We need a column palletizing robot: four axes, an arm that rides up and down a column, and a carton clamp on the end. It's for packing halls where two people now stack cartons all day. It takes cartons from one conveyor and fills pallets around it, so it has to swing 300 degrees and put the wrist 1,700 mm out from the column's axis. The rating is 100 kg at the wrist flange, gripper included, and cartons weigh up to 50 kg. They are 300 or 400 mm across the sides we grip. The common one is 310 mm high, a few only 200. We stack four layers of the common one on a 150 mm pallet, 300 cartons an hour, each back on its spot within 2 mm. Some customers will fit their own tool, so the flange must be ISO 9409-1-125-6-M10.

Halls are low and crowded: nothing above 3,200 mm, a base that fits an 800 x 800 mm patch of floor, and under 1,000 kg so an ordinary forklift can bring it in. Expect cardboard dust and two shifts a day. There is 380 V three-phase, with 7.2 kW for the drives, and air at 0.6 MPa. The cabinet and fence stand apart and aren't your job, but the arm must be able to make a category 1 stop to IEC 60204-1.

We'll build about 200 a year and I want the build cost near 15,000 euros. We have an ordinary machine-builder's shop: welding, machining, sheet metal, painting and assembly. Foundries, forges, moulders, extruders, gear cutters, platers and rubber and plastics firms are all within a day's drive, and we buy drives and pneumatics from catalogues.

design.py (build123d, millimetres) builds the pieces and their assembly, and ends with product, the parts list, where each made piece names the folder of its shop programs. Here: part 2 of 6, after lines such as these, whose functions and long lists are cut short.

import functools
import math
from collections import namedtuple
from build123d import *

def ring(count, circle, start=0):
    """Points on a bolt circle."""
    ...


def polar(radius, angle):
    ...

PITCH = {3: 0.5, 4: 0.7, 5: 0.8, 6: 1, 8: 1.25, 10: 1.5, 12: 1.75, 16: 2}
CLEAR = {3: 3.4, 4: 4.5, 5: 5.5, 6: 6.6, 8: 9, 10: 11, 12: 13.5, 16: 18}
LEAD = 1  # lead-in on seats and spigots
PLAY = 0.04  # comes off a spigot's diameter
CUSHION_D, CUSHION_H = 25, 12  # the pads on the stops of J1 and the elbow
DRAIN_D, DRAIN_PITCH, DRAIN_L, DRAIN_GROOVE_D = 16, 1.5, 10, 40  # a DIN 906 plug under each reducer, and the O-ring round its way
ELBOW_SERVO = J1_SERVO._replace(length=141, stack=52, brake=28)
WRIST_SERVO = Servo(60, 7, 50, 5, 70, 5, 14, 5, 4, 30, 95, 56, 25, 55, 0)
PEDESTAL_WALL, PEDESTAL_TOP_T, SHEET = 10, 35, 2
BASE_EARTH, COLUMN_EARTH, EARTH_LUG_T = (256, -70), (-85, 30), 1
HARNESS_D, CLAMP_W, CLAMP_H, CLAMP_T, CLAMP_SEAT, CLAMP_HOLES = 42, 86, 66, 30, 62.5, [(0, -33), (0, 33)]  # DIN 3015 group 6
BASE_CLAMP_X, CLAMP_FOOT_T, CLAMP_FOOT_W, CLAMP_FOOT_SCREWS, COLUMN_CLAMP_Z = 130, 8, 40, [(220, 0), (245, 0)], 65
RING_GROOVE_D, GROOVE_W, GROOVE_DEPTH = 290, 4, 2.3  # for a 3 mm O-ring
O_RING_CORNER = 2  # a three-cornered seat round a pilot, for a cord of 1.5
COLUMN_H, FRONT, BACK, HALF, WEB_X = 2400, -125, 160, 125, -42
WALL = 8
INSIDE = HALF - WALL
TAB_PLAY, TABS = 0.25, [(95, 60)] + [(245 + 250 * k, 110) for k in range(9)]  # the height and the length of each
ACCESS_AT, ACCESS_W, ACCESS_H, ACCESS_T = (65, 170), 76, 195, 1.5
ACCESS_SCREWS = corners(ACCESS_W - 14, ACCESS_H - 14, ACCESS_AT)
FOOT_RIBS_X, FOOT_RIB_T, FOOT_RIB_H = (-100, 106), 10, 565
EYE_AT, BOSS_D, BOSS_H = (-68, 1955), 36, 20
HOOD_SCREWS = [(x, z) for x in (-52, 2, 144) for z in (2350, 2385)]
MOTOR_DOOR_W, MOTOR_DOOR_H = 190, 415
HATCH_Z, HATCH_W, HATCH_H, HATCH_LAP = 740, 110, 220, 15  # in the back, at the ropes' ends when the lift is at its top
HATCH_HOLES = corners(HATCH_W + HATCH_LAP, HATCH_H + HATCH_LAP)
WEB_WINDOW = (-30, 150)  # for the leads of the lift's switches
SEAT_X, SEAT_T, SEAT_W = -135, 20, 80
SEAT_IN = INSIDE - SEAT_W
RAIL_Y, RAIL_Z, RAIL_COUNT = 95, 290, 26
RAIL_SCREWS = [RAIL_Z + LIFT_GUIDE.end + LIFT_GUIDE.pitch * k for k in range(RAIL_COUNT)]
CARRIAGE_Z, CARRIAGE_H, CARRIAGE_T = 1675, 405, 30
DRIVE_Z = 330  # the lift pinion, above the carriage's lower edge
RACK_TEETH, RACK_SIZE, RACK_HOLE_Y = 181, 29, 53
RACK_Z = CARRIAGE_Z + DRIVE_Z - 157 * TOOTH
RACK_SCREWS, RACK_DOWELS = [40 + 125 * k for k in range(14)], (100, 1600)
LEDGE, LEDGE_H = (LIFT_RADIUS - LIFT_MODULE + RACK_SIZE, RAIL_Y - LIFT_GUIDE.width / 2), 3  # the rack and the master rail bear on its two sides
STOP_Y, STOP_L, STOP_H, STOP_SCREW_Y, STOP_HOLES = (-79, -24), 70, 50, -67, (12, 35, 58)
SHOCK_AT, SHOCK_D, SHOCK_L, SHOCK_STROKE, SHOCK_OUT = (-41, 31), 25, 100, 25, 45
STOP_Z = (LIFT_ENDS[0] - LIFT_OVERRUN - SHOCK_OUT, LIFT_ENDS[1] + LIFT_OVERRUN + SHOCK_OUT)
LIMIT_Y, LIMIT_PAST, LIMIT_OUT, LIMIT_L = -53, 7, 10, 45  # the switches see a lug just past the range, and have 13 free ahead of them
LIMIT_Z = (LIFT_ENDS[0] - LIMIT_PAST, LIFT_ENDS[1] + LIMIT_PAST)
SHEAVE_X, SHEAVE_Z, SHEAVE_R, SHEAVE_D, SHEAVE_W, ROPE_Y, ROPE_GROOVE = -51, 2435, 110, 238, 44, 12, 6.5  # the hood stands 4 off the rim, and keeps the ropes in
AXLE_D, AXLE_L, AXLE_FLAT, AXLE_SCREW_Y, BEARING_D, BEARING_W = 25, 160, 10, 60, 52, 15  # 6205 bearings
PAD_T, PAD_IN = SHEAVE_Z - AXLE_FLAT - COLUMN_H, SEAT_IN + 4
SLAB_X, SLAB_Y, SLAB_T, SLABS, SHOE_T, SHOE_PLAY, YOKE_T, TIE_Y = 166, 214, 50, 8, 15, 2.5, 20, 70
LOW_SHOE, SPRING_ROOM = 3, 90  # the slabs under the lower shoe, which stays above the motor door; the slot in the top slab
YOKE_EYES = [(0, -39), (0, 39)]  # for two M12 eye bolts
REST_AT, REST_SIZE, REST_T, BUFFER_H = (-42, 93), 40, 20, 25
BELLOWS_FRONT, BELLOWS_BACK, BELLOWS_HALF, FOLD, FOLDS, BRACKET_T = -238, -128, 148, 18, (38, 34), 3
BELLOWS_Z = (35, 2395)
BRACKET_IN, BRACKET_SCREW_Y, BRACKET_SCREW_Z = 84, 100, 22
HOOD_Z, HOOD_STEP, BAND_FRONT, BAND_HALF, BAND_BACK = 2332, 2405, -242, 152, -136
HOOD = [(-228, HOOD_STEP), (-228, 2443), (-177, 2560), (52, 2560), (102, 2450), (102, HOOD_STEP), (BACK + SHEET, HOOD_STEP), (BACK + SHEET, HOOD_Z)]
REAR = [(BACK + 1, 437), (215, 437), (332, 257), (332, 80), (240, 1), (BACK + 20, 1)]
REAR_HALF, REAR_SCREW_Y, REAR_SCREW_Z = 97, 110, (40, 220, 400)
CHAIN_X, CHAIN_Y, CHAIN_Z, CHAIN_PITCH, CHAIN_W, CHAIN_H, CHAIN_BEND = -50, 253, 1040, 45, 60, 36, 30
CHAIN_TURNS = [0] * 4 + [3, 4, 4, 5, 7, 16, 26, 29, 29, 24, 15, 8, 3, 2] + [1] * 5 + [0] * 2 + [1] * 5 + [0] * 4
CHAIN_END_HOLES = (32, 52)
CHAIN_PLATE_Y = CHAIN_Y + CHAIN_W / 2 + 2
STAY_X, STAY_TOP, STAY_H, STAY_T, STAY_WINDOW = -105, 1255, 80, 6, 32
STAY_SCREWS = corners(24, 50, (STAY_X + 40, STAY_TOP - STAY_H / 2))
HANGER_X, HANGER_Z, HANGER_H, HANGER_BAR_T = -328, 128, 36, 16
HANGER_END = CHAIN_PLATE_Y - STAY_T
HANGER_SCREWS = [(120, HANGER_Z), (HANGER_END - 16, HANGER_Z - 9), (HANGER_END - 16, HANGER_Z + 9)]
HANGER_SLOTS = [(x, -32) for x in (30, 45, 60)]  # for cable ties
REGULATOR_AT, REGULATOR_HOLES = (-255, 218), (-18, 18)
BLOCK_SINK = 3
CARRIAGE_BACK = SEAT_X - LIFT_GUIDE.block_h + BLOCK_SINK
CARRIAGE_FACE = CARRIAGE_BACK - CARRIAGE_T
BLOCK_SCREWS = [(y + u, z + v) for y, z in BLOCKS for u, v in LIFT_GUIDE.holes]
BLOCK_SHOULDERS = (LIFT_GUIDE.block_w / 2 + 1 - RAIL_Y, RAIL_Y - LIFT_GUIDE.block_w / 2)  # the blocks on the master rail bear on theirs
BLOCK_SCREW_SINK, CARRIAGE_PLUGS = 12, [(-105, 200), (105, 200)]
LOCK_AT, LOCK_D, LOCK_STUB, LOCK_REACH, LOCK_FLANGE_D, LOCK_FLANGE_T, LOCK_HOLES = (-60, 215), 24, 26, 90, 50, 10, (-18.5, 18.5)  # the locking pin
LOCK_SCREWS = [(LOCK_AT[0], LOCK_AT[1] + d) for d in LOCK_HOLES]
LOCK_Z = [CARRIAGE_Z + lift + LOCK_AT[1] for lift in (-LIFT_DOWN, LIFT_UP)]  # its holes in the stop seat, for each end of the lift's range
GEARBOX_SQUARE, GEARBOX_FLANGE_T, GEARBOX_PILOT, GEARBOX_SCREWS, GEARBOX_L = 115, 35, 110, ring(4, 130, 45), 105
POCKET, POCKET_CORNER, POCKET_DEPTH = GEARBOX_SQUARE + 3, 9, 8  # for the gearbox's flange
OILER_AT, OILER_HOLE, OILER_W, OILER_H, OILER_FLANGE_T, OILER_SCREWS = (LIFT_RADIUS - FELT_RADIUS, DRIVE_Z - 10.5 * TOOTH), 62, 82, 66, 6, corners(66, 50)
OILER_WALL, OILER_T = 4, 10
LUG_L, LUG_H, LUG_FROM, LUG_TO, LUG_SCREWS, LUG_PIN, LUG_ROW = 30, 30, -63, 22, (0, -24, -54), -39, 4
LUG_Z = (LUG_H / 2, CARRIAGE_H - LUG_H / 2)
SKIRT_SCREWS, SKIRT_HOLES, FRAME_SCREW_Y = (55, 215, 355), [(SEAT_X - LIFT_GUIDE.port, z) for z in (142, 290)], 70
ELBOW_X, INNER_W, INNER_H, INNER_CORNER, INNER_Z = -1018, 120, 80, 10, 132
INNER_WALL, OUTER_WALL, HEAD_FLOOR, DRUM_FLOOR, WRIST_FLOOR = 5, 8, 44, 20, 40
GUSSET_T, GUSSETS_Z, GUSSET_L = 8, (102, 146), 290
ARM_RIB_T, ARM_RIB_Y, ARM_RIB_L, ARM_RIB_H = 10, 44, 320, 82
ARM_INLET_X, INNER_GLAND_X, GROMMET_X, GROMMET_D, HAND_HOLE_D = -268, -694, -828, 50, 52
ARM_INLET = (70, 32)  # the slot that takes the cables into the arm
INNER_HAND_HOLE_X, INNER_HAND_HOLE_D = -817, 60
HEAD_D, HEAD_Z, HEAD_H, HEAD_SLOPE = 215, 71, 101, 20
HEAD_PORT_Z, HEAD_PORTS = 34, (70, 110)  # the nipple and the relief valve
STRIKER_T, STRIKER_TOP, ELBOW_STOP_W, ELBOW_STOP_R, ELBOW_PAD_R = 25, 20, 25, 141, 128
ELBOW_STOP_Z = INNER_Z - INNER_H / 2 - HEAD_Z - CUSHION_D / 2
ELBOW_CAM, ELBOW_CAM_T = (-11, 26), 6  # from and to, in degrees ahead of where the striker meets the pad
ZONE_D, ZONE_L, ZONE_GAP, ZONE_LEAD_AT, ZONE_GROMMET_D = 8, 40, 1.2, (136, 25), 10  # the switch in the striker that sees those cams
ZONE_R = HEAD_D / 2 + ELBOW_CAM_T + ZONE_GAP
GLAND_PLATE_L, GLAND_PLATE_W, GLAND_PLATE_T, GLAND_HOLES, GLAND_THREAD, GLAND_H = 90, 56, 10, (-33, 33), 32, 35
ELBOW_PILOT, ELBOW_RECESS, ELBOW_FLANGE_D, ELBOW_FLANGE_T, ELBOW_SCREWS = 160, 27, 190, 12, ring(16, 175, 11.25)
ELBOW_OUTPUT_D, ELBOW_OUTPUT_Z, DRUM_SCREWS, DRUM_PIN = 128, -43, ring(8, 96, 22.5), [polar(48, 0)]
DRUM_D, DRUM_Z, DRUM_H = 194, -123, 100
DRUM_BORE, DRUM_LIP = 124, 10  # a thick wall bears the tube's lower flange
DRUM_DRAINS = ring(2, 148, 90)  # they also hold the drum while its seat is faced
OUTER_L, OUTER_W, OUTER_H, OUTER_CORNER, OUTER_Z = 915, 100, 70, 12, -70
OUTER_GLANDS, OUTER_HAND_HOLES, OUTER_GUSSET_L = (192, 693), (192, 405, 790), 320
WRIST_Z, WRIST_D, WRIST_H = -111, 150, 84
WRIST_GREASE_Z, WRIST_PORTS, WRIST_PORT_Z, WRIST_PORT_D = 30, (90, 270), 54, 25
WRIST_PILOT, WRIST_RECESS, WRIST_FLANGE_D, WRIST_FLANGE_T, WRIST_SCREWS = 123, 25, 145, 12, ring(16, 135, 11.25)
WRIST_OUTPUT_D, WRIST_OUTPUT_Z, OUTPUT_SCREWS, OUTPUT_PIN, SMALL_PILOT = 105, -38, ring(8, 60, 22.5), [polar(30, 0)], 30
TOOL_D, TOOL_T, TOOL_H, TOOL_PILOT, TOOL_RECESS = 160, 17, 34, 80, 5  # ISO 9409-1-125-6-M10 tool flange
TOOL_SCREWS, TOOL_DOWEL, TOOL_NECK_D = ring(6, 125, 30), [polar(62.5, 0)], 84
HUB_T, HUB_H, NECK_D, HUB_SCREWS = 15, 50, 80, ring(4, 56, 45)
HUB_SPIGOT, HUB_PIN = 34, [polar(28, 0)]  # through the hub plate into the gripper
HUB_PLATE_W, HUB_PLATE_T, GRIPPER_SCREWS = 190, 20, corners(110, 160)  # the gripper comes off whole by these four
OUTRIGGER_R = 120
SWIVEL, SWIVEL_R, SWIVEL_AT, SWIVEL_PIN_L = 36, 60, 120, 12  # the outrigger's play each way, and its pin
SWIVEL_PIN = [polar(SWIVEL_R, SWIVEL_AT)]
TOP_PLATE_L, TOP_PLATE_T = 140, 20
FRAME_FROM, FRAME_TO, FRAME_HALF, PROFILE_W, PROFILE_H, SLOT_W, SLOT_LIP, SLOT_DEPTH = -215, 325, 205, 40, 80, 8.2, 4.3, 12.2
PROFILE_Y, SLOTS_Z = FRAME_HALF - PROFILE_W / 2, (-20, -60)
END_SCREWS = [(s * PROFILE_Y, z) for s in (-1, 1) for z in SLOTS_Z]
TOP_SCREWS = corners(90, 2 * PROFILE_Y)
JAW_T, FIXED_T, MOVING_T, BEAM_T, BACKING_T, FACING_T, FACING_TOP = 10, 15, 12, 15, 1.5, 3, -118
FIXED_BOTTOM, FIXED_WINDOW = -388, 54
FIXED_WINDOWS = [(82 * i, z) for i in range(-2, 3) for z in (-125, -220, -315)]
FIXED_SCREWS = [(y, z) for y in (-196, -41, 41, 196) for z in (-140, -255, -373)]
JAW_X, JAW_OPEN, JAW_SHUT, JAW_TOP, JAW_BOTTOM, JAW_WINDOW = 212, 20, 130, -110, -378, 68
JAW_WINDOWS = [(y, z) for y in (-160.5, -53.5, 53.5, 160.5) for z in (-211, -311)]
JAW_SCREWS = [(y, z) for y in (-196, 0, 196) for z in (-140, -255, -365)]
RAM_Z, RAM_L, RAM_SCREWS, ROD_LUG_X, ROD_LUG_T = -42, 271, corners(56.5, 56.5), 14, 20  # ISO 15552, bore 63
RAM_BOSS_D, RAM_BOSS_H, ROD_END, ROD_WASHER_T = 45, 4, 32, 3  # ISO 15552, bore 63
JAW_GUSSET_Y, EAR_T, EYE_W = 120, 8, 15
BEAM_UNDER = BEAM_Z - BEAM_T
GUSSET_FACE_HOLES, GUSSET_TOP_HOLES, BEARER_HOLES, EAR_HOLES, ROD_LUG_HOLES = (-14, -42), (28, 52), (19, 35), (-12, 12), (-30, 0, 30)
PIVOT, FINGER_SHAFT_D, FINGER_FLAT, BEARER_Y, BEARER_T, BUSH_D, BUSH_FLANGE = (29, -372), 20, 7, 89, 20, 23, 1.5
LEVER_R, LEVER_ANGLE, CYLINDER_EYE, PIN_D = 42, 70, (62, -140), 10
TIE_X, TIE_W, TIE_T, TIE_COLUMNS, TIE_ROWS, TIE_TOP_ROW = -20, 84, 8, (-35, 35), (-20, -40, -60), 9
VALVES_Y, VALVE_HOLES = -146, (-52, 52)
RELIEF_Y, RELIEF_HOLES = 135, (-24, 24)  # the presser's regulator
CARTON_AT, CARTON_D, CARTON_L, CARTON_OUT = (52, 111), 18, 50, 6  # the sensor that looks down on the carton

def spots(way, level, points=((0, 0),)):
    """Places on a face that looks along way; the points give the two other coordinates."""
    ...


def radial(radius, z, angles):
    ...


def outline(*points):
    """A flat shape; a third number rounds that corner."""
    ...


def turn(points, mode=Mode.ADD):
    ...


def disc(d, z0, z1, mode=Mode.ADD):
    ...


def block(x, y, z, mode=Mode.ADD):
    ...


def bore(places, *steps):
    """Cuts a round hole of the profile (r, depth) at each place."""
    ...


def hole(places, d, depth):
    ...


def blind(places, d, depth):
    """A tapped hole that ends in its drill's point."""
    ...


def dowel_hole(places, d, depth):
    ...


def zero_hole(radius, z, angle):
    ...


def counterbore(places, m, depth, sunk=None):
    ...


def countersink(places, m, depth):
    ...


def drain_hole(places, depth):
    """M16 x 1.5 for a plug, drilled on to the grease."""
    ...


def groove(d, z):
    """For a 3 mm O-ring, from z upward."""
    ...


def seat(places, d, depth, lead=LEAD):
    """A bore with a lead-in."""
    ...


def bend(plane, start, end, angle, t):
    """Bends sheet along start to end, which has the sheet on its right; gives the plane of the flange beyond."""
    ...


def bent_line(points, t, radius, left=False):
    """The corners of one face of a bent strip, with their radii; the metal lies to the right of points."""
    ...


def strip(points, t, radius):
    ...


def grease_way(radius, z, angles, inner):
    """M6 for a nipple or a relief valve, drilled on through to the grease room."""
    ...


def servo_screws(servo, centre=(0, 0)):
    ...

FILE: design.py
def make_column_web():
    with BuildPart() as web:
        with BuildSketch():
            add(outline((-INSIDE, 0), (INSIDE, 0), (INSIDE, COLUMN_H), (30, COLUMN_H), (30, COLUMN_H - 95, 8), (-30, COLUMN_H - 95, 8), (-30, COLUMN_H), (-INSIDE, COLUMN_H)))
            for z, long in TABS:
                with Locations((0, z)):
                    Rectangle(2 * HALF, long)
            with Locations(WEB_WINDOW):
                RectangleRounded(70, 60, 20, mode=Mode.SUBTRACT)
        extrude(amount=WALL)
        hole(spots("+Z", WALL, [COLUMN_EARTH, *[(y, COLUMN_CLAMP_Z) for _, y in CLAMP_HOLES]]), 6, WALL)
    return web.part


REAR_SCREWS = [(s * REAR_SCREW_Y, z) for s in (-1, 1) for z in REAR_SCREW_Z]
HATCH_SCREWS = [(y, HATCH_Z + z) for y, z in HATCH_HOLES]


def make_column_back():
    door = MOTOR_DOOR_W / 2
    with BuildPart() as back:
        with BuildSketch():
            add(outline((-INSIDE, 0), (-door, 0), (-door, MOTOR_DOOR_H, 30), (door, MOTOR_DOOR_H, 30), (door, 0), (INSIDE, 0), (INSIDE, COLUMN_H), (-INSIDE, COLUMN_H)))
            with Locations((0, HATCH_Z)):
                RectangleRounded(HATCH_W, HATCH_H, 20, mode=Mode.SUBTRACT)
        extrude(amount=WALL)
        hole(spots("+Z", WALL, REAR_SCREWS), 5, WALL)
        hole(spots("+Z", WALL, HATCH_SCREWS), 4, WALL)
    return back.part


def make_column_rib():
    """Ties the rail seats to the web"""
    deep = WEB_X - SEAT_X - SEAT_T
    with BuildPart() as rib:
        extrude(outline((0, -INSIDE), (deep - 10, -INSIDE), (deep, 10 - INSIDE), (deep, INSIDE - 10), (deep - 10, INSIDE), (0, INSIDE)), WALL)
        hole(spots("+Z", WALL, [(deep / 2, -70), (deep / 2, 70)]), 30, WALL)
    return rib.part


def make_foot_rib():
    with BuildPart() as rib:
        extrude(outline((0, 0), (44, 0), (44, 20), (24, FOOT_RIB_H, 4), (0, FOOT_RIB_H)), FOOT_RIB_T)
    return rib.part


BRACKET_SCREWS_Z = (BELLOWS_Z[0] + BRACKET_SCREW_Z, BELLOWS_Z[1] - BRACKET_SCREW_Z)
STOPS_Z = (STOP_Z[0] - STOP_L, STOP_Z[1])
STOP_SCREWS = [(z + d, STOP_SCREW_Y) for z in STOPS_Z for d in STOP_HOLES]


def rail_seat(side):
    """A flat bar along x, its machined face up"""
    with BuildPart() as bar:
        block((0, COLUMN_H), (side * SEAT_IN, side * INSIDE), (-SEAT_T, 0))
        hole(spots("+Z", 0, [(z, side * RAIL_Y) for z in RAIL_SCREWS]), 8, SEAT_T)
        hole(spots("+Z", 0, [(z, side * BRACKET_SCREW_Y) for z in BRACKET_SCREWS_Z]), 6, SEAT_T)
        if side > 0:
            block((0, COLUMN_H), LEDGE, (0, LEDGE_H))
            hole(spots("+Z", 0, [(RACK_Z + z, RACK_HOLE_Y) for z in RACK_SCREWS]), 8, SEAT_T)
            hole(spots("+Z", 0, [(RACK_Z + z, RACK_HOLE_Y) for z in RACK_DOWELS]), 10, SEAT_T)
        else:
            hole(spots("+Z", 0, STOP_SCREWS), 10, SEAT_T)
            hole(spots("+Z", 0, [(z, LIMIT_Y) for z in LIMIT_Z]), 12, SEAT_T)  # M12 x 1
            hole(spots("+Z", 0, [(z, LOCK_AT[0]) for z in LOCK_Z]), LOCK_D + 1, SEAT_T)
    return bar.part


def make_rack_seat():
    return rail_seat(1)


def make_stop_seat():
    return rail_seat(-1)


def make_axle_pad():
    """Lies on side, seat and web; y runs from the column's middle"""
    with BuildPart() as pad:
        block((SEAT_X + 5, WEB_X + WALL), (PAD_IN, HALF - 4), (0, PAD_T))
        hole(spots("+Z", PAD_T, [(SHEAVE_X, AXLE_SCREW_Y)]), 12, PAD_T)
    return pad.part


EYE_BOSS = [(8, 0), (BOSS_D / 2, 0), (BOSS_D / 2, BOSS_H, 1), (8, BOSS_H)]


def make_eye_boss():
    """Tapped M16 for a hoist ring"""
    with BuildPart() as boss:
        turn(EYE_BOSS)
    return boss.part


def make_stop_block():
    """Stands on the seat, and holds a shock absorber; y as on the column."""
    with BuildPart() as stop:
        block((0, STOP_L), STOP_Y, (0, STOP_H))
        counterbore(spots("+Z", STOP_H, [(x, STOP_SCREW_Y) for x in STOP_HOLES]), 10, STOP_H)
        hole(spots("-X", 0, [SHOCK_AT]), SHOCK_D, STOP_L)  # M25 x 1.5
    return stop.part


def make_weight_rest():
    """Welded to a side, with a buffer on it: the weight stands there when its ropes are off"""
    x = REST_AT[0]
    with BuildPart() as rest:
        block((x - REST_SIZE / 2, x + REST_SIZE / 2), (INSIDE - REST_SIZE, INSIDE), (-REST_T, 0))
        hole(spots("+Z", 0, [REST_AT]), 8, REST_T)
    return rest.part


# ---------------------------------------------------------------- Counterweight
BEARING_SEAT = BEARING_D - 0.024  # N7, as the outer rings turn
SHEAVE = [(BEARING_SEAT / 2, 0, LEAD), (SHEAVE_D / 2, 0, 1), (SHEAVE_D / 2, SHEAVE_W, 1), (BEARING_SEAT / 2, SHEAVE_W, LEAD),
          (BEARING_SEAT / 2, SHEAVE_W - BEARING_W), (23, SHEAVE_W - BEARING_W), (23, BEARING_W), (BEARING_SEAT / 2, BEARING_W)]
SPACER_L = SEAT_IN - SHEAVE_W / 2
AXLE = [(0, 0), (AXLE_D / 2 - 0.005, 0, LEAD), (AXLE_D / 2 - 0.005, AXLE_L, LEAD), (0, AXLE_L)]
SPACER_BORE, SPACER_D, COLLAR_D, COLLAR_NOSE = AXLE_D + 0.2, 32, 40, 2
AXLE_SPACER = [(SPACER_BORE / 2, 0, 0.3), (SPACER_D / 2, 0, 0.3), (SPACER_D / 2, COLLAR_NOSE), (COLLAR_D / 2, COLLAR_NOSE, 0.3), (COLLAR_D / 2, SPACER_L, 0.3), (SPACER_BORE / 2, SPACER_L, 0.3)]
BEARING_SPACER = [(SPACER_BORE / 2, 0, 0.3), (SPACER_D / 2, 0, 0.3), (SPACER_D / 2, SHEAVE_W - 2 * BEARING_W, 0.3), (SPACER_BORE / 2, SHEAVE_W - 2 * BEARING_W, 0.3)]
COLLAR_SCREW_Z = (COLLAR_NOSE + SPACER_L) / 2
GROOVE_FLOOR = SHEAVE_R - 3


def make_sheave():
    with BuildPart() as sheave:
        turn(SHEAVE)
        with BuildSketch(Plane.XZ) as grooves:
            with Locations(*[(GROOVE_FLOOR + 10, SHEAVE_W / 2 + s * ROPE_Y) for s in (-1, 1)]):
                SlotOverall(20, ROPE_GROOVE)
        revolve(grooves.sketch, Axis.Z, mode=Mode.SUBTRACT)
    return sheave.part


def make_sheave_axle():
    with BuildPart() as axle:
        turn(AXLE)
        for x in (1, -1):
            for z in ((0, AXLE_L / 2 - SEAT_IN), (AXLE_L / 2 + SEAT_IN, AXLE_L)):
                block((x * AXLE_FLAT, x * AXLE_D), (-AXLE_D, AXLE_D), z, Mode.SUBTRACT)
        hole(spots("+X", AXLE_FLAT, [(0, AXLE_L / 2 + s * AXLE_SCREW_Y) for s in (-1, 1)]), CLEAR[12], AXLE_D)
    return axle.part


def make_axle_spacer():
    """A set collar: the pair lines the sheave up with the ropes, and shuts its bearings in."""
    with BuildPart() as collar:
        turn(AXLE_SPACER)
        hole(radial(COLLAR_D / 2, COLLAR_SCREW_Z, [0]), 6, COLLAR_D / 2)
    return collar.part


def make_bearing_spacer():
    with BuildPart() as collar:
        turn(BEARING_SPACER)
    return collar.part


TIES, ROPE_ENDS = [(0, -TIE_Y), (0, TIE_Y)], [(0, -ROPE_Y), (0, ROPE_Y)]


def make_weight_slab():
    with BuildPart() as slab:
        with BuildSketch():
            RectangleRounded(SLAB_X, SLAB_Y, 12)
        extrude(amount=SLAB_T)
        hole(spots("+Z", SLAB_T, TIES), CLEAR[16], SLAB_T)
    return slab.part


def make_top_slab():
    """Its slot holds the ropes' springs and nuts, and opens toward the hatch."""
    half = SPRING_ROOM / 2
    with BuildPart() as slab:
        add(make_weight_slab())
        extrude(outline((-30, -half, 20), (SLAB_X, -half), (SLAB_X, half), (-30, half, 20)), SLAB_T, mode=Mode.SUBTRACT)
    return slab.part


def make_weight_shoe():
    """Acetal; the weight hangs plumb, and eight pads keep it off the column's walls, with play for their weld pull."""
    deep, wide = BACK - 2 * WALL - WEB_X - 2 * SHOE_PLAY, 2 * (INSIDE - SHOE_PLAY)
    with BuildPart() as shoe:
        with BuildSketch():
            RectangleRounded(SLAB_X, SLAB_Y, 12)
            with Locations((0, -75), (0, 75)):
                RectangleRounded(deep, 30, 4)
            with Locations((-40, 0), (55, 0)):
                RectangleRounded(24, wide, 4)
        extrude(amount=SHOE_T)
        hole(spots("+Z", SHOE_T, TIES), CLEAR[16], SHOE_T)
    return shoe.part


def make_weight_yoke():
    with BuildPart() as yoke:
        with BuildSketch():
            RectangleRounded(70, SLAB_Y - 20, 12)
        extrude(amount=YOKE_T)
        hole(spots("+Z", YOKE_T, TIES), CLEAR[16], YOKE_T)
        hole(spots("+Z", YOKE_T, ROPE_ENDS), CLEAR[8], YOKE_T)
        hole(spots("+Z", YOKE_T, YOKE_EYES), 12, YOKE_T)
    return yoke.part


# ---------------------------------------------------------------- Covers and brackets of the column
def make_hood_cheek():
    """Below the band's top it ends with the column's side, clear of the bellows' folds."""
    with BuildPart() as cheek:
        extrude(outline(*bent_line(HOOD, SHEET, SHEET, True), (FRONT, HOOD_Z), (FRONT, HOOD_STEP)), SHEET)
        hole(spots("+Z", SHEET, HOOD_SCREWS), CLEAR[5], SHEET)
    return cheek.part


def make_hood_wrap():
    with BuildPart() as wrap:
        extrude(strip(HOOD, SHEET, SHEET), 2 * HALF)
    return wrap.part


def make_hood_band():
    """The wider front of the hood, over the upper bellows."""
    t = SHEET
    front, side, drop = BAND_FRONT + 2 * t, BAND_HALF - 2 * t, HOOD_STEP - HOOD_Z - 2 * t
    with BuildPart() as band:
        extrude(outline((front, -side), (BAND_BACK, -side), (BAND_BACK, -60), (-185, -60, 8), (-185, 60, 8), (BAND_BACK, 60), (BAND_BACK, side), (front, side)), t)
        for start, end in (((front + 1, side), (BAND_BACK, side)), ((front, 1 - side), (front, side - 1)), ((BAND_BACK, -side), (front + 1, -side))):
            skirt, long = bend(Plane.XY, start, end, -90, t), math.dist(start, end)
            extrude(skirt * outline((0, 0), (long, 0), (long, drop), (0, drop)), t)
    return band.part


def make_rear_wrap():
    with BuildPart() as wrap:
        extrude(strip(REAR, SHEET, SHEET), 2 * REAR_HALF)
    return wrap.part


def make_near_cheek():
    """A side of the rear cover, its flange turned out along +z."""
    t, edge, top, low = SHEET, BACK + 2 * SHEET, REAR[0][1], REAR[-1][1]
    with BuildPart() as cheek:
        extrude(outline((edge, top), *bent_line(REAR, t, t, True)[1:-1], (edge, low)), t)
        flange = bend(Plane.XY, (edge, low), (edge, top), 90, t)
        wide = HALF - 1 - REAR_HALF - 2 * t
        extrude(flange * outline((0, 0), (top - low, 0), (top - low, wide, 3), (0, wide, 3)), t)
        hole(spots("+X", BACK + t, [(z, REAR_SCREW_Y - REAR_HALF) for z in REAR_SCREW_Z]), CLEAR[5], t)
    return cheek.part


def make_far_cheek():
    with BuildPart() as cheek:
        add(make_near_cheek())
        mirror(about=Plane.XY, mode=Mode.REPLACE)
    return cheek.part


def access_cover(port):
    with BuildPart() as cover:
        with BuildSketch():
            RectangleRounded(ACCESS_W, ACCESS_H, 4)
            if port:
                Circle(port / 2, mode=Mode.SUBTRACT)
        extrude(amount=ACCESS_T)
        hole(spots("+Z", ACCESS_T, [(x - ACCESS_AT[0], z - ACCESS_AT[1]) for x, z in ACCESS_SCREWS]), CLEAR[4], ACCESS_T)
    return cover.part


def make_access_cover():
    return access_cover(0)


def make_outlet_cover():
    return access_cover(GROMMET_D)


def make_hatch_cover():
    """Over the ropes' ends"""
    with BuildPart() as cover:
        with BuildSketch():
            RectangleRounded(HATCH_W + 2 * HATCH_LAP, HATCH_H + 2 * HATCH_LAP, 4)
        extrude(amount=ACCESS_T)
        hole(spots("+Z", ACCESS_T, HATCH_HOLES), CLEAR[4], ACCESS_T)
    return cover.part


def make_bellows_bracket():
    """Ends a bellows on the column: a shelf with two flanges on the rail seats."""
    t, inner, edge = BRACKET_T, BELLOWS_HALF - FOLD, SEAT_X - 2 * BRACKET_T
    with BuildPart() as shelf:
        extrude(outline((BELLOWS_FRONT, 0), (-175, 0), (-175, BRACKET_IN, 5), (edge, BRACKET_IN), (edge, INSIDE), (edge - 5, INSIDE), (edge - 5, inner),
                        (BELLOWS_BACK, inner), (BELLOWS_BACK, BELLOWS_HALF, 2), (BELLOWS_FRONT, BELLOWS_HALF, 2)), t)
        flange, wide = bend(Plane.XY, (edge, INSIDE), (edge, BRACKET_IN), 90, t), INSIDE - BRACKET_IN
        extrude(flange * outline((0, 0), (wide, 0), (wide, 30, 3), (0, 30, 3)), t)
        hole(spots("+X", SEAT_X, [(BRACKET_SCREW_Y, t + BRACKET_SCREW_Z)]), CLEAR[6], t)
        mirror(about=Plane.XZ)
    return shelf.part


def chain_pins(turns):
    """Each link's first pin (x, z above the column's foot) and its heading; the last is the carriage's end."""
    pins, x, z, heading = [], CHAIN_X, CHAIN_Z, -90
    for angle in [*turns, 0]:
        heading -= angle
        pins.append((x, z, heading))
        x, z = x + polar(CHAIN_PITCH, heading)[0], z + polar(CHAIN_PITCH, heading)[1]
    return pins


CHAIN = chain_pins(CHAIN_TURNS)
CHAIN_END = (CHAIN[-1][0], CHAIN[-1][1] - CARRIAGE_Z)
FIXED_END_SCREWS = [(CHAIN_X, CHAIN_Z + d) for d in CHAIN_END_HOLES]
MOVING_END_SCREWS = [(CHAIN_END[0], CHAIN_END[1] + d) for d in CHAIN_END_HOLES]
REGULATOR_SCREWS = [(REGULATOR_AT[0] + d, REGULATOR_AT[1]) for d in REGULATOR_HOLES]


def make_chain_stay():
    """Holds the drag chain's fixed end off the column; x is across the column, y up from the stay's top."""
    t = STAY_T
    near, far, low = HALF + 2 * t, CHAIN_PLATE_Y - t, STAY_TOP - CHAIN_Z - 20
    with BuildPart() as stay:
        with BuildSketch():
            add(outline((near, -STAY_H), (far, -STAY_H), (far, 0), (near, 0)))
            with Locations((far - 20 - STAY_WINDOW / 2, -STAY_H / 2)):
                RectangleRounded(STAY_WINDOW, STAY_WINDOW, 3, mode=Mode.SUBTRACT)
        extrude(amount=t)
        foot = bend(Plane.XY, (near, -STAY_H), (near, 0), 90, t)
        extrude(foot * outline((0, 0), (STAY_H, 0), (STAY_H, 50, 4), (0, 50, 4)), t)
        plate = bend(Plane.XY, (far, 0), (far, -STAY_H), 90, t)
        extrude(plate * outline((0, 0), (STAY_H, 0), (STAY_H, 6), (STAY_H + 20, 6), (low - 45, 21), (low, 21, 4), (low, 68, 4), (0, 68, 4)), t)
        hole(spots("-X", HALF, [(z - STAY_TOP, x - STAY_X) for x, z in STAY_SCREWS]), CLEAR[6], t)
        hole(spots("-X", CHAIN_PLATE_Y, [(z - STAY_TOP, x - STAY_X) for x, z in FIXED_END_SCREWS]), CLEAR[5], t)
    return stay.part


# ---------------------------------------------------------------- Carriage and inner arm
GEARBOX_HOLES = [(y, DRIVE_Z + z) for y, z in GEARBOX_SCREWS]
OILER_HOLES = [(OILER_AT[0] + y, OILER_AT[1] + z) for y, z in OILER_SCREWS]
LUG_HOLES, LUG_PINS = [(y, z + LUG_ROW) for y in LUG_SCREWS for z in LUG_Z], [(LUG_PIN, z + LUG_ROW) for z in LUG_Z]


def make_carriage_plate():
    """Its front lies on z = 0, and the guide blocks on its back; the gearbox and the oiler go in from the front."""
    t = CARRIAGE_T
    with BuildPart() as plate:
        block((-HALF, HALF), (0, CARRIAGE_H), (0, t))
        for shoulder, edge in zip(BLOCK_SHOULDERS, (-HALF, HALF)):
            block((shoulder, edge), (0, CARRIAGE_H), (t - BLOCK_SINK, t), Mode.SUBTRACT)
        with BuildSketch(), Locations((0, DRIVE_Z)):
            RectangleRounded(POCKET, POCKET, POCKET_CORNER)
        extrude(amount=POCKET_DEPTH, mode=Mode.SUBTRACT)
        counterbore(spots("-Z", 0, BLOCK_SCREWS), 8, t, BLOCK_SCREW_SINK)
        seat(spots("-Z", POCKET_DEPTH, [(0, DRIVE_Z)]), GEARBOX_PILOT, t)
        hole(spots("-Z", POCKET_DEPTH, GEARBOX_HOLES), 8, t)
        hole(spots("-Z", 0, [OILER_AT]), OILER_HOLE, t)
        bore(spots("-Z", 0, OILER_HOLES), (2.5, 0), (2.5, 13), (2.5 - PITCH[5] / 2, 13), (2.5 - PITCH[5] / 2, t))
        blind(spots("-Z", 0, CARRIAGE_PLUGS), 6, 12)
        hole(spots("-Z", 0, [LOCK_AT]), LOCK_D, t)
        blind(spots("-Z", 0, LOCK_SCREWS), 6, 12)
        blind(spots("+Z", t, LUG_HOLES), 8, 16)
        dowel_hole(spots("+Z", t, LUG_PINS), 8, 12)
        for way, x in (("+X", HALF), ("-X", -HALF)):
            blind(spots(way, x, [(z, t / 2) for z in SKIRT_SCREWS]), 4, 9)
        for way, z in (("+Y", CARRIAGE_H), ("-Y", 0)):
            blind(spots(way, z, [(s * FRAME_SCREW_Y, t / 2) for s in (-1, 1)]), 5, 11)
    return plate.part


def make_carriage_lug():
    """Meets a shock absorber; the upper one also takes the ropes"""
    rope = SHEAVE_X - SHEAVE_R - CARRIAGE_BACK
    with BuildPart() as lug:
        block((0, LUG_L), (LUG_FROM, LUG_TO), (-LUG_H / 2, LUG_H / 2))
        counterbore(spots("+X", LUG_L, [(y, LUG_ROW) for y in LUG_SCREWS]), 8, LUG_L)
        hole(spots("+X", LUG_L, [(LUG_PIN, LUG_ROW)]), 8, LUG_L)
        hole(spots("+Z", LUG_H / 2, [(rope, -ROPE_Y), (rope, ROPE_Y)]), 8, LUG_H)
    return lug.part


LOCK_R, LOCK_END = (LOCK_D - PLAY) / 2, LOCK_FLANGE_T + LOCK_REACH
LOCKING_PIN = [(0, -LOCK_STUB), (LOCK_R, -LOCK_STUB, LEAD), (LOCK_R, 0), (LOCK_FLANGE_D / 2, 0, 0.5), (LOCK_FLANGE_D / 2, LOCK_FLANGE_T, 0.5),
               (LOCK_R, LOCK_FLANGE_T), (LOCK_R, LOCK_END, 2), (0, LOCK_END)]


def make_locking_pin():
    """Parked, its short end shuts the hole in the carriage plate; turned round, its long end reaches into the stop seat."""
    with BuildPart() as pin:
        turn(LOCKING_PIN)
        hole(spots("+Z", LOCK_FLANGE_T, [(0, d) for d in LOCK_HOLES]), CLEAR[6], LOCK_FLANGE_T)
    return pin.part


OILER_R = (OILER_HOLE - 0.2) / 2
OILER_CUP = [(0, CARRIAGE_T), (OILER_R - OILER_WALL, CARRIAGE_T), (OILER_R - OILER_WALL, -OILER_FLANGE_T, 1), (math.hypot(OILER_W, OILER_H) / 2, -OILER_FLANGE_T),
             (math.hypot(OILER_W, OILER_H) / 2, 0), (OILER_R, 0), (OILER_R, CARRIAGE_T + OILER_T, LEAD), (0, CARRIAGE_T + OILER_T)]


def make_oiler_plate():
    """A cup with its flange on the carriage plate's front: it draws out with the felt pinion on it."""
    with BuildPart() as plate:
        turn(OILER_CUP)
        with BuildSketch():
            RectangleRounded(OILER_W, OILER_H, 5)
        extrude(amount=CARRIAGE_T + OILER_T, both=True, mode=Mode.INTERSECT)
        hole(spots("+Z", 0, OILER_SCREWS), CLEAR[5], OILER_FLANGE_T)
        hole(spots("+Z", CARRIAGE_T + OILER_T), 10, OILER_T)
    return plate.part


def make_bellows_frame():
    """Ends a bellows on the carriage."""
    inner = BELLOWS_HALF - FOLD
    with BuildPart() as frame:
        extrude(outline((BELLOWS_FRONT, 0), (CARRIAGE_BACK, 0), (CARRIAGE_BACK, inner, 2), (BELLOWS_BACK, inner), (BELLOWS_BACK, BELLOWS_HALF, 2), (BELLOWS_FRONT, BELLOWS_HALF, 2)), BRACKET_T)
        hole(spots("+Z", BRACKET_T, [(CARRIAGE_BACK - CARRIAGE_T / 2, FRAME_SCREW_Y)]), CLEAR[5], BRACKET_T)
        mirror(about=Plane.XZ)
    return frame.part


def make_carriage_skirt():
    """Shuts the gap beside the guide blocks; behind each of its two plugged holes stands a block's grease nipple."""
    with BuildPart() as skirt:
        block((CARRIAGE_FACE + 4, BELLOWS_BACK + 1), (1, CARRIAGE_H - 1), (0, ACCESS_T))
        hole(spots("+Z", ACCESS_T, [(CARRIAGE_BACK - CARRIAGE_T / 2, z) for z in SKIRT_SCREWS]), CLEAR[4], ACCESS_T)
        hole(spots("+Z", ACCESS_T, SKIRT_HOLES), 14, ACCESS_T)
    return skirt.part


def arm_tube(width, height, wall, corner, x0, x1):
    with BuildSketch(Plane.YZ.offset(x0)) as section:
        RectangleRounded(width, height, corner)
        RectangleRounded(width - 2 * wall, height - 2 * wall, corner - wall, mode=Mode.SUBTRACT)
    extrude(section.sketch, x1 - x0)


def gland_holes(x, z, wall):
    hole(spots("+Z", z, [(x, 0)]), GLAND_THREAD + 2, wall)
    hole(spots("+Z", z, [(x + d, 0) for d in GLAND_HOLES]), 5, wall)


def cope(d, width):
    """How near the axis of a round of d the sides of a tube reach."""
    return math.sqrt(d * d - width * width) / 2


def make_inner_tube():
    """x as on the robot, z from its middle."""
    top = INNER_H / 2
    with BuildPart() as tube:
        arm_tube(INNER_W, INNER_H, INNER_WALL, INNER_CORNER, ELBOW_X + cope(HEAD_D, INNER_W), CARRIAGE_FACE)
        hole(spots("+Z", top, [(ELBOW_X, 0)]), HEAD_D, INNER_H)
        gland_holes(INNER_GLAND_X, top, INNER_WALL)
        hole(spots("+Z", top, [(GROMMET_X, 0)]), GROMMET_D, INNER_WALL)
        hole(spots("-Z", -top, [(INNER_HAND_HOLE_X, 0)]), INNER_HAND_HOLE_D, INNER_WALL)
        with BuildSketch(Plane.XZ.offset(-INNER_W / 2)):
            with Locations((ARM_INLET_X, HANGER_Z - INNER_Z)):
                SlotOverall(*ARM_INLET)
        extrude(amount=INNER_WALL, mode=Mode.SUBTRACT)
    return tube.part


def make_arm_gusset():
    with BuildPart() as gusset:
        extrude(outline((0, 0), (GUSSET_L, 0), (GUSSET_L, 6), (8, 58), (0, 58)), GUSSET_T)
    return gusset.part


def make_arm_rib():
    with BuildPart() as rib:
        extrude(outline((0, 0), (ARM_RIB_L, 0), (ARM_RIB_L, 15), (10, ARM_RIB_H), (0, ARM_RIB_H)), ARM_RIB_T)
    return rib.part


def make_head_rib():
    with BuildPart() as rib:
        extrude(outline((0, 0), (48, 0), (48, 17, 3), (0, INNER_Z - INNER_H / 2 - HEAD_Z)), ARM_RIB_T)
    return rib.part


ELBOW_HEAD = [(ELBOW_PILOT / 2, 0, O_RING_CORNER), (HEAD_D / 2, 0, 1), (HEAD_D / 2, HEAD_H), (HEAD_D / 2 - 10, HEAD_H), (HEAD_D / 2 - 10, HEAD_FLOOR),
              (ELBOW_SERVO.pilot / 2, HEAD_FLOOR, O_RING_CORNER), (ELBOW_SERVO.pilot / 2, ELBOW_RECESS), (ELBOW_PILOT / 2, ELBOW_RECESS)]


def make_elbow_head():
    with BuildPart() as head:
        turn(ELBOW_HEAD)
        split(bisect_by=Plane((0, 0, HEAD_H), z_dir=(-math.sin(math.radians(HEAD_SLOPE)), 0, math.cos(math.radians(HEAD_SLOPE)))), keep=Keep.BOTTOM)
        blind(spots("-Z", 0, ELBOW_SCREWS), 8, 21)
        hole(spots("-Z", 0, ELBOW_SCREWS[::4]), 8 - PITCH[8], HEAD_FLOOR)  # four go through, outside the O-ring, to hold the head on the mill
        blind(spots("+Z", HEAD_FLOOR, servo_screws(ELBOW_SERVO)), ELBOW_SERVO.screw, 10)
        grease_way(HEAD_D / 2, HEAD_PORT_Z, HEAD_PORTS, ELBOW_SERVO.pilot / 2)
        zero_hole(HEAD_D / 2, 10, 90)
    return head.part


ELBOW_STOP_FACE = -STRIKER_T / 2 - CUSHION_H


def make_elbow_stop():
    """Welded to the head, under the tube; x runs along the outer arm as it meets the pad"""
    with BuildPart() as stop:
        block((0, ELBOW_STOP_R), (ELBOW_STOP_FACE - ELBOW_STOP_W, ELBOW_STOP_FACE), (-CUSHION_D / 2, CUSHION_D / 2))
        disc(HEAD_D, -CUSHION_D / 2, CUSHION_D / 2, Mode.SUBTRACT)
        hole(spots("+Y", ELBOW_STOP_FACE, [(ELBOW_PAD_R, 0)]), 6, ELBOW_STOP_W)
    return stop.part


def make_elbow_cam():
    """Welded round the head, ahead of a stop; x as on the stop"""
    (start, end), inner, outer, half = ELBOW_CAM, HEAD_D / 2, HEAD_D / 2 + ELBOW_CAM_T, ELBOW_CAM_T / 2
    with BuildPart() as cam:
        revolve(Plane.XZ.rotated((0, 0, start)) * outline((inner, -half), (outer, -half), (outer, half), (inner, half)), Axis.Z, end - start)
    return cam.part


def make_gland_plate():
    with BuildPart() as plate:
        with BuildSketch():
            RectangleRounded(GLAND_PLATE_L, GLAND_PLATE_W, 5)
        extrude(amount=GLAND_PLATE_T)
        hole(spots("+Z", GLAND_PLATE_T), GLAND_THREAD, GLAND_PLATE_T)  # M32 x 1.5
        hole(spots("+Z", GLAND_PLATE_T, [(x, 0) for x in GLAND_HOLES]), CLEAR[5], GLAND_PLATE_T)
    return plate.part


def make_hanger_bar():
    """Welded between the gussets; x is across the arm, y up."""
    with BuildPart() as bar:
        block((INNER_W / 2, HANGER_END), (HANGER_Z - HANGER_H / 2, HANGER_Z + HANGER_H / 2), (0, HANGER_BAR_T))
        hole(spots("+Z", HANGER_BAR_T, HANGER_SCREWS), 6, HANGER_BAR_T)
    return bar.part

def make_chain_hanger():
    """Carries the drag chain's moving end and the air regulator; x is across the arm, y up."""
    t, near, far = STAY_T, HANGER_SCREWS[0][0] - 16, HANGER_END
    top, under, low = HANGER_Z + HANGER_H / 2, HANGER_Z - HANGER_H / 2, round(CHAIN_END[1]) + 21
    with BuildPart() as hanger:
        extrude(outline((near, top, 4), (far, top), (far, low), (far - 14, low), (far - 45, low + 65), (far - 45, under, 8), (near, under, 4)), t)
        plate = bend(Plane.XY, (far, top), (far, low), 90, t)
        peak = top - REGULATOR_AT[1] - 14
        extrude(plate * outline((0, 0), (top - low, 0), (top - low, 62, 4), (30, 92), (peak, 92, 4), (peak, 30, 4), (-15, 6), (0, 6)), t)
        hole(spots("+Z", t, HANGER_SCREWS), CLEAR[6], t)
        hole(spots("-X", CHAIN_PLATE_Y, [(z, x - HANGER_X) for x, z in MOVING_END_SCREWS + REGULATOR_SCREWS]), CLEAR[5], t)
        hole(spots("-X", CHAIN_PLATE_Y, [(HANGER_Z - 8, 55)]), 36, t)
        with BuildSketch(Plane.YZ.offset(CHAIN_PLATE_Y)), Locations(*[(z, x) for x, z in HANGER_SLOTS]):
            SlotOverall(24, 6)
        extrude(amount=t, mode=Mode.SUBTRACT)
    return hanger.part


# ---------------------------------------------------------------- Outer arm and wrist
DRUM_SEAT = ELBOW_OUTPUT_Z - DRUM_Z
ELBOW_DRUM = [(DRUM_D / 2 - 9, 0, 1), (DRUM_D / 2, 0, 1), (DRUM_D / 2, DRUM_H, 1), (ELBOW_PILOT / 2 + 2, DRUM_H, 1), (ELBOW_PILOT / 2 + 2, DRUM_SEAT + 8),
              (ELBOW_OUTPUT_D / 2, DRUM_SEAT + 8, LEAD), (ELBOW_OUTPUT_D / 2, DRUM_SEAT), (0, DRUM_SEAT), (0, DRUM_SEAT - DRUM_FLOOR), (DRUM_BORE / 2, DRUM_SEAT - DRUM_FLOOR),
              (DRUM_BORE / 2, DRUM_LIP, 1), (DRUM_D / 2 - 9, DRUM_LIP)]
WRIST_HEAD = [(WRIST_PILOT / 2, 0, O_RING_CORNER), (WRIST_D / 2, 0, 1), (WRIST_D / 2, WRIST_H, 1), (WRIST_D / 2 - 8, WRIST_H, 1), (WRIST_D / 2 - 8, WRIST_FLOOR),
              (WRIST_SERVO.pilot / 2, WRIST_FLOOR, O_RING_CORNER), (WRIST_SERVO.pilot / 2, WRIST_RECESS), (WRIST_PILOT / 2, WRIST_RECESS)]
TOOL_FLANGE = [(0, TOOL_RECESS), (TOOL_PILOT / 2, TOOL_RECESS), (TOOL_PILOT / 2, 0, LEAD), (TOOL_D / 2, 0, 1), (TOOL_D / 2, TOOL_T, 1), (TOOL_NECK_D / 2, TOOL_T),
               (TOOL_NECK_D / 2, TOOL_H, 0.5), ((SMALL_PILOT - PLAY) / 2, TOOL_H), ((SMALL_PILOT - PLAY) / 2, TOOL_H + 3, 0.5), (0, TOOL_H + 3)]
GRIPPER_HUB = [(0, -HUB_SPIGOT), ((SMALL_PILOT - PLAY) / 2, -HUB_SPIGOT, LEAD), ((SMALL_PILOT - PLAY) / 2, 0), (NECK_D / 2, 0, 0.5), (NECK_D / 2, HUB_H - HUB_T, 3), (TOOL_D / 2, HUB_H - HUB_T, 1),
               (TOOL_D / 2, HUB_H, 1), ((TOOL_PILOT - PLAY) / 2, HUB_H), ((TOOL_PILOT - PLAY) / 2, HUB_H + 4, LEAD), (0, HUB_H + 4)]


def make_elbow_drum():
    with BuildPart() as drum:
        turn(ELBOW_DRUM)
        hole(spots("+Z", DRUM_SEAT, DRUM_SCREWS), CLEAR[12], DRUM_FLOOR)
        hole(spots("+Z", DRUM_SEAT, DRUM_PIN), 10, DRUM_FLOOR)
        hole(spots("+Z", DRUM_H, DRUM_DRAINS), CLEAR[8], DRUM_H)
        drain_hole(spots("-Z", DRUM_SEAT - DRUM_FLOOR), DRUM_FLOOR)
        groove(DRAIN_GROOVE_D, DRUM_SEAT - GROOVE_DEPTH)
        zero_hole(DRUM_D / 2, DRUM_H - 10, 270)
    return drum.part


def make_elbow_striker():
    """Stands on the outer tube, against the drum, and reaches up beside the head"""
    foot, rim, inner = OUTER_Z + OUTER_H / 2, DRUM_Z + DRUM_H, ZONE_R + 0.8
    with BuildPart() as striker:
        extrude(outline((DRUM_D / 2, foot), (ELBOW_STOP_R, foot), (ELBOW_STOP_R, STRIKER_TOP, 3), (inner, STRIKER_TOP, 3), (inner, rim, 3), (DRUM_D / 2, rim)), STRIKER_T)
        hole(spots("+X", ELBOW_STOP_R, [(ELBOW_STOP_Z, STRIKER_T / 2)]), ZONE_D, ELBOW_STOP_R - inner)  # M8 x 1
    return striker.part


def make_outer_tube():
    """x from the elbow, z from its middle. Its root is bevelled by hand, and welded through its whole wall."""
    top = OUTER_H / 2
    with BuildPart() as tube:
        arm_tube(OUTER_W, OUTER_H, OUTER_WALL, OUTER_CORNER, cope(DRUM_D, OUTER_W), OUTER_L - cope(WRIST_D, OUTER_W))
        hole(spots("+Z", top), DRUM_D, OUTER_H)
        hole(spots("+Z", top, [(OUTER_L, 0)]), WRIST_D, OUTER_H)
        for x in OUTER_GLANDS:
            gland_holes(x, top, OUTER_WALL)
        hole(spots("+Z", top, [ZONE_LEAD_AT]), ZONE_GROMMET_D, OUTER_WALL)
        hole(spots("-Z", -top, [(x, 0) for x in OUTER_HAND_HOLES]), HAND_HOLE_D, OUTER_WALL)
    return tube.part


def make_outer_gusset():
    side = OUTER_W / 2
    with BuildPart() as gusset:
        with BuildSketch():
            add(outline((20, side), (OUTER_GUSSET_L, side), (OUTER_GUSSET_L, side + 6), (20, DRUM_D / 2 + 4)))
            Circle(DRUM_D / 2, mode=Mode.SUBTRACT)
        extrude(amount=GUSSET_T / 2, both=True)
    return gusset.part


def make_wrist_head():
    with BuildPart() as head:
        turn(WRIST_HEAD)
        blind(spots("-Z", 0, WRIST_SCREWS), 6, 15)
        blind(spots("+Z", WRIST_FLOOR, servo_screws(WRIST_SERVO)), WRIST_SERVO.screw, 10)
        hole(radial(WRIST_D / 2, WRIST_PORT_Z, [180]), WRIST_PORT_D, 12)
        grease_way(WRIST_D / 2, WRIST_GREASE_Z, WRIST_PORTS, WRIST_SERVO.pilot / 2)
        zero_hole(WRIST_D / 2, 8, 270)
    return head.part


def make_tool_flange():
    with BuildPart() as flange:
        turn(TOOL_FLANGE)
        counterbore(spots("-Z", TOOL_RECESS, OUTPUT_SCREWS), 8, TOOL_H - TOOL_RECESS)
        hole(spots("-Z", 0, TOOL_SCREWS), 10, TOOL_T)
        hole(spots("-Z", 0, SWIVEL_PIN), 6, TOOL_T)
        dowel_hole(spots("-Z", 0, TOOL_DOWEL), 10, 11)
        dowel_hole(spots("+Z", TOOL_H, OUTPUT_PIN), 6, 10)
        drain_hole(spots("-Z", TOOL_RECESS), TOOL_H)
        groove(DRAIN_GROOVE_D, TOOL_H - GROOVE_DEPTH)
        zero_hole(TOOL_D / 2, TOOL_T / 2, 180)
    return flange.part


def make_gripper_hub():
    with BuildPart() as hub:
        turn(GRIPPER_HUB)
        hole(spots("+Z", HUB_H, TOOL_SCREWS), CLEAR[10], HUB_T)
        dowel_hole(spots("+Z", HUB_H, TOOL_DOWEL), 10, 10)
        blind(spots("-Z", 0, HUB_SCREWS), 10, 25)
        dowel_hole(spots("-Z", 0, HUB_PIN), 10, 16)
        hole(spots("+Z", HUB_H + 4), DRAIN_D + 2, HUB_H + 4 + HUB_SPIGOT)  # the wrist's drain plug comes out through it
    return hub.part


def make_hub_plate():
    """Stays on the robot; the gripper is screwed to it from above, outside the tool flange"""
    t = HUB_PLATE_T
    with BuildPart() as plate:
        with BuildSketch():
            RectangleRounded(TOP_PLATE_L, HUB_PLATE_W, 10)
        extrude(amount=t)
        seat(spots("+Z", t), SMALL_PILOT, t)
        hole(spots("+Z", t, HUB_PIN), 10, t)
        counterbore(spots("-Z", 0, HUB_SCREWS), 10, t)
        counterbore(spots("+Z", t, GRIPPER_SCREWS), 8, t)
    return plate.part


def make_outrigger():
    """Carries the last conduit gland round with the gripper."""
    with BuildPart() as plate:
        with BuildSketch():
            Circle(TOOL_D / 2)
            add(outline((-45, 0), (45, 0), (45, -OUTRIGGER_R - 38, 6), (-45, -OUTRIGGER_R - 38, 6)))
            Circle(TOOL_NECK_D / 2 + 0.3, mode=Mode.SUBTRACT)
            # The slot lets it lag where the conduit meets the arm, near each end of the wrist's turn
            SlotArc(Edge.make_three_point_arc(*[polar(SWIVEL_R, SWIVEL_AT + k * SWIVEL) for k in (-1, 0, 1)]), CLEAR[8], mode=Mode.SUBTRACT)
        extrude(amount=GLAND_PLATE_T)
        hole(spots("+Z", GLAND_PLATE_T, [(0, -OUTRIGGER_R)]), GLAND_THREAD, GLAND_PLATE_T)  # M32 x 1.5
    return plate.part


# ---------------------------------------------------------------- Gripper
def make_top_plate():
    t = TOP_PLATE_T
    with BuildPart() as plate:
        block((-TOP_PLATE_L / 2, TOP_PLATE_L / 2), (-FRAME_HALF, FRAME_HALF), (0, t))
        seat(spots("+Z", t), SMALL_PILOT, t)
        hole(spots("+Z", t, HUB_PIN), 10, t)
        hole(spots("+Z", t, GRIPPER_SCREWS), 8, t)
        hole(spots("+Z", t, TOP_SCREWS), CLEAR[8], t)
        hole(spots("+Z", t, [CARTON_AT]), CARTON_D, t)  # M18 x 1
        hole(spots("+Z", t, [(x, VALVES_Y) for x in VALVE_HOLES] + [(0, RELIEF_Y + y) for y in RELIEF_HOLES]), 5, t)
        for way, y in (("+Y", FRAME_HALF), ("-Y", -FRAME_HALF)):
            blind(spots(way, y, [(TIE_X + x, TIE_TOP_ROW) for x in TIE_COLUMNS]), 5, 14)
    return plate.part


def profile_section():
    """40 x 80, slot 8: the outline and the hollows (y, z from its middle)."""
    w, h = PROFILE_W / 2, PROFILE_H / 2
    half = [(SLOT_W / 2, 0), (SLOT_W / 2, SLOT_LIP), (10, SLOT_LIP), (10, 7), (4.5, SLOT_DEPTH)]
    slot = [(-u, d) for u, d in half] + half[::-1]
    right = [(u, d - h) for u, d in slot] + [(w - 2, -h), (w, 2 - h)]
    right += [(w - d, z + u) for z in (-w, w) for u, d in slot] + [(w, h - 2), (w - 2, h)]
    hollow = [(-16, -5), (-6, -13), (6, -13), (16, -5), (16, 5), (6, 13), (-6, 13), (-16, 5)]
    cores = [[(y, z + v) for y, v in ring(24, 8 - PITCH[8])] for z in (-w, w)]
    return right + [(-y, -z) for y, z in right], [hollow, *cores]


def make_frame_profile():
    """x as on the gripper, z from its middle."""
    edge, hollows = profile_section()
    with BuildPart() as bar:
        with BuildSketch(Plane.YZ.offset(FRAME_FROM)):
            add(outline(*edge))
            add([outline(*points) for points in hollows], mode=Mode.SUBTRACT)
        extrude(amount=FRAME_TO - FRAME_FROM)
        for way, x in (("-X", FRAME_FROM), ("+X", FRAME_TO)):
            hole(spots(way, x, [(0, z + PROFILE_H / 2) for z in SLOTS_Z]), 8, 24)
        hole(spots("+Y", PROFILE_W / 2, [(TIE_X + x, z + PROFILE_H / 2) for x in TIE_COLUMNS for z in TIE_ROWS]), CLEAR[5], PROFILE_W)
    return bar.part


def make_end_plate():
    with BuildPart() as plate:
        extrude(outline((-FRAME_HALF, 0, 2), (FRAME_HALF, 0, 2), (FRAME_HALF, -PROFILE_H, 2), (-FRAME_HALF, -PROFILE_H, 2)), JAW_T)
        hole(spots("+Z", JAW_T, END_SCREWS), CLEAR[8], JAW_T)
    return plate.part


def make_tie_plate():
    with BuildPart() as plate:
        extrude(outline(*[(s * TIE_W / 2, z, 2) for s, z in ((-1, 17), (1, 17), (1, -84), (-1, -84))]), TIE_T)
        hole(spots("+Z", TIE_T, [(x, z) for x in TIE_COLUMNS for z in (TIE_TOP_ROW, *TIE_ROWS)]), CLEAR[5], TIE_T)
    return plate.part


def jaw_face(top, bottom):
    return outline((-FRAME_HALF, top, 2), (FRAME_HALF, top, 2), (FRAME_HALF, bottom, 8), (-FRAME_HALF, bottom, 8))


def make_fixed_jaw():
    t = FIXED_T
    with BuildPart() as jaw:
        extrude(jaw_face(0, FIXED_BOTTOM), t)
        hole(spots("+Z", t, FIXED_WINDOWS), FIXED_WINDOW, t)
        hole(spots("+Z", t, END_SCREWS), CLEAR[8], t)
        hole(spots("+Z", t, FIXED_SCREWS), 5, t)
        hole(spots("+Z", t, [(0, RAM_Z)]), RAM_BOSS_D + 1, t)
        countersink(spots("-Z", 0, [(y, RAM_Z + z) for y, z in RAM_SCREWS]), 8, t)
    return jaw.part


# The moving jaw is screwed together: a weld in aluminium would crack under the clamp's load.
JAW_BACK_SCREWS = ([(s * JAW_GUSSET_Y, BEAM_UNDER + z) for s in (-1, 1) for z in GUSSET_FACE_HOLES]
                   + [(s * (BEARER_Y + BEARER_T / 2), PIVOT[1] + z) for s in (-1, 1) for z in BEARER_HOLES])
GUSSET_SCREWS = [(JAW_T + x, s * JAW_GUSSET_Y) for s in (-1, 1) for x in GUSSET_TOP_HOLES]
ROD_LUG_SCREWS = [(ROD_LUG_X + ROD_LUG_T / 2, y) for y in ROD_LUG_HOLES]
FORK_HALF = EYE_W / 2 + 0.4 + EAR_T
EAR_SCREWS = [(CYLINDER_EYE[0] + x, s * (FORK_HALF - EAR_T / 2)) for s in (-1, 1) for x in EAR_HOLES]


def make_moving_jaw():
    t = MOVING_T
    with BuildPart() as jaw:
        extrude(jaw_face(JAW_TOP, JAW_BOTTOM), t)
        hole(spots("+Z", t, JAW_WINDOWS), JAW_WINDOW, t)
        hole(spots("+Z", t, JAW_SCREWS), 5, t)
        countersink(spots("-Z", 0, JAW_BACK_SCREWS), 6, t)
    return jaw.part


def lining(bottom, screws, t, d):
    with BuildPart() as sheet:
        extrude(jaw_face(FACING_TOP, bottom), t)
        hole(spots("+Z", t, screws), d, t)
    return sheet.part


def make_fixed_backing():
    return lining(FIXED_BOTTOM, FIXED_SCREWS, BACKING_T, CLEAR[5])


def make_moving_backing():
    return lining(JAW_BOTTOM, JAW_SCREWS, BACKING_T, CLEAR[5])


def make_fixed_facing():
    """Bonded to its backing; the screws' heads lie sunk in its holes."""
    return lining(FIXED_BOTTOM, FIXED_SCREWS, FACING_T, 11)


def make_moving_facing():
    return lining(JAW_BOTTOM, JAW_SCREWS, FACING_T, 11)
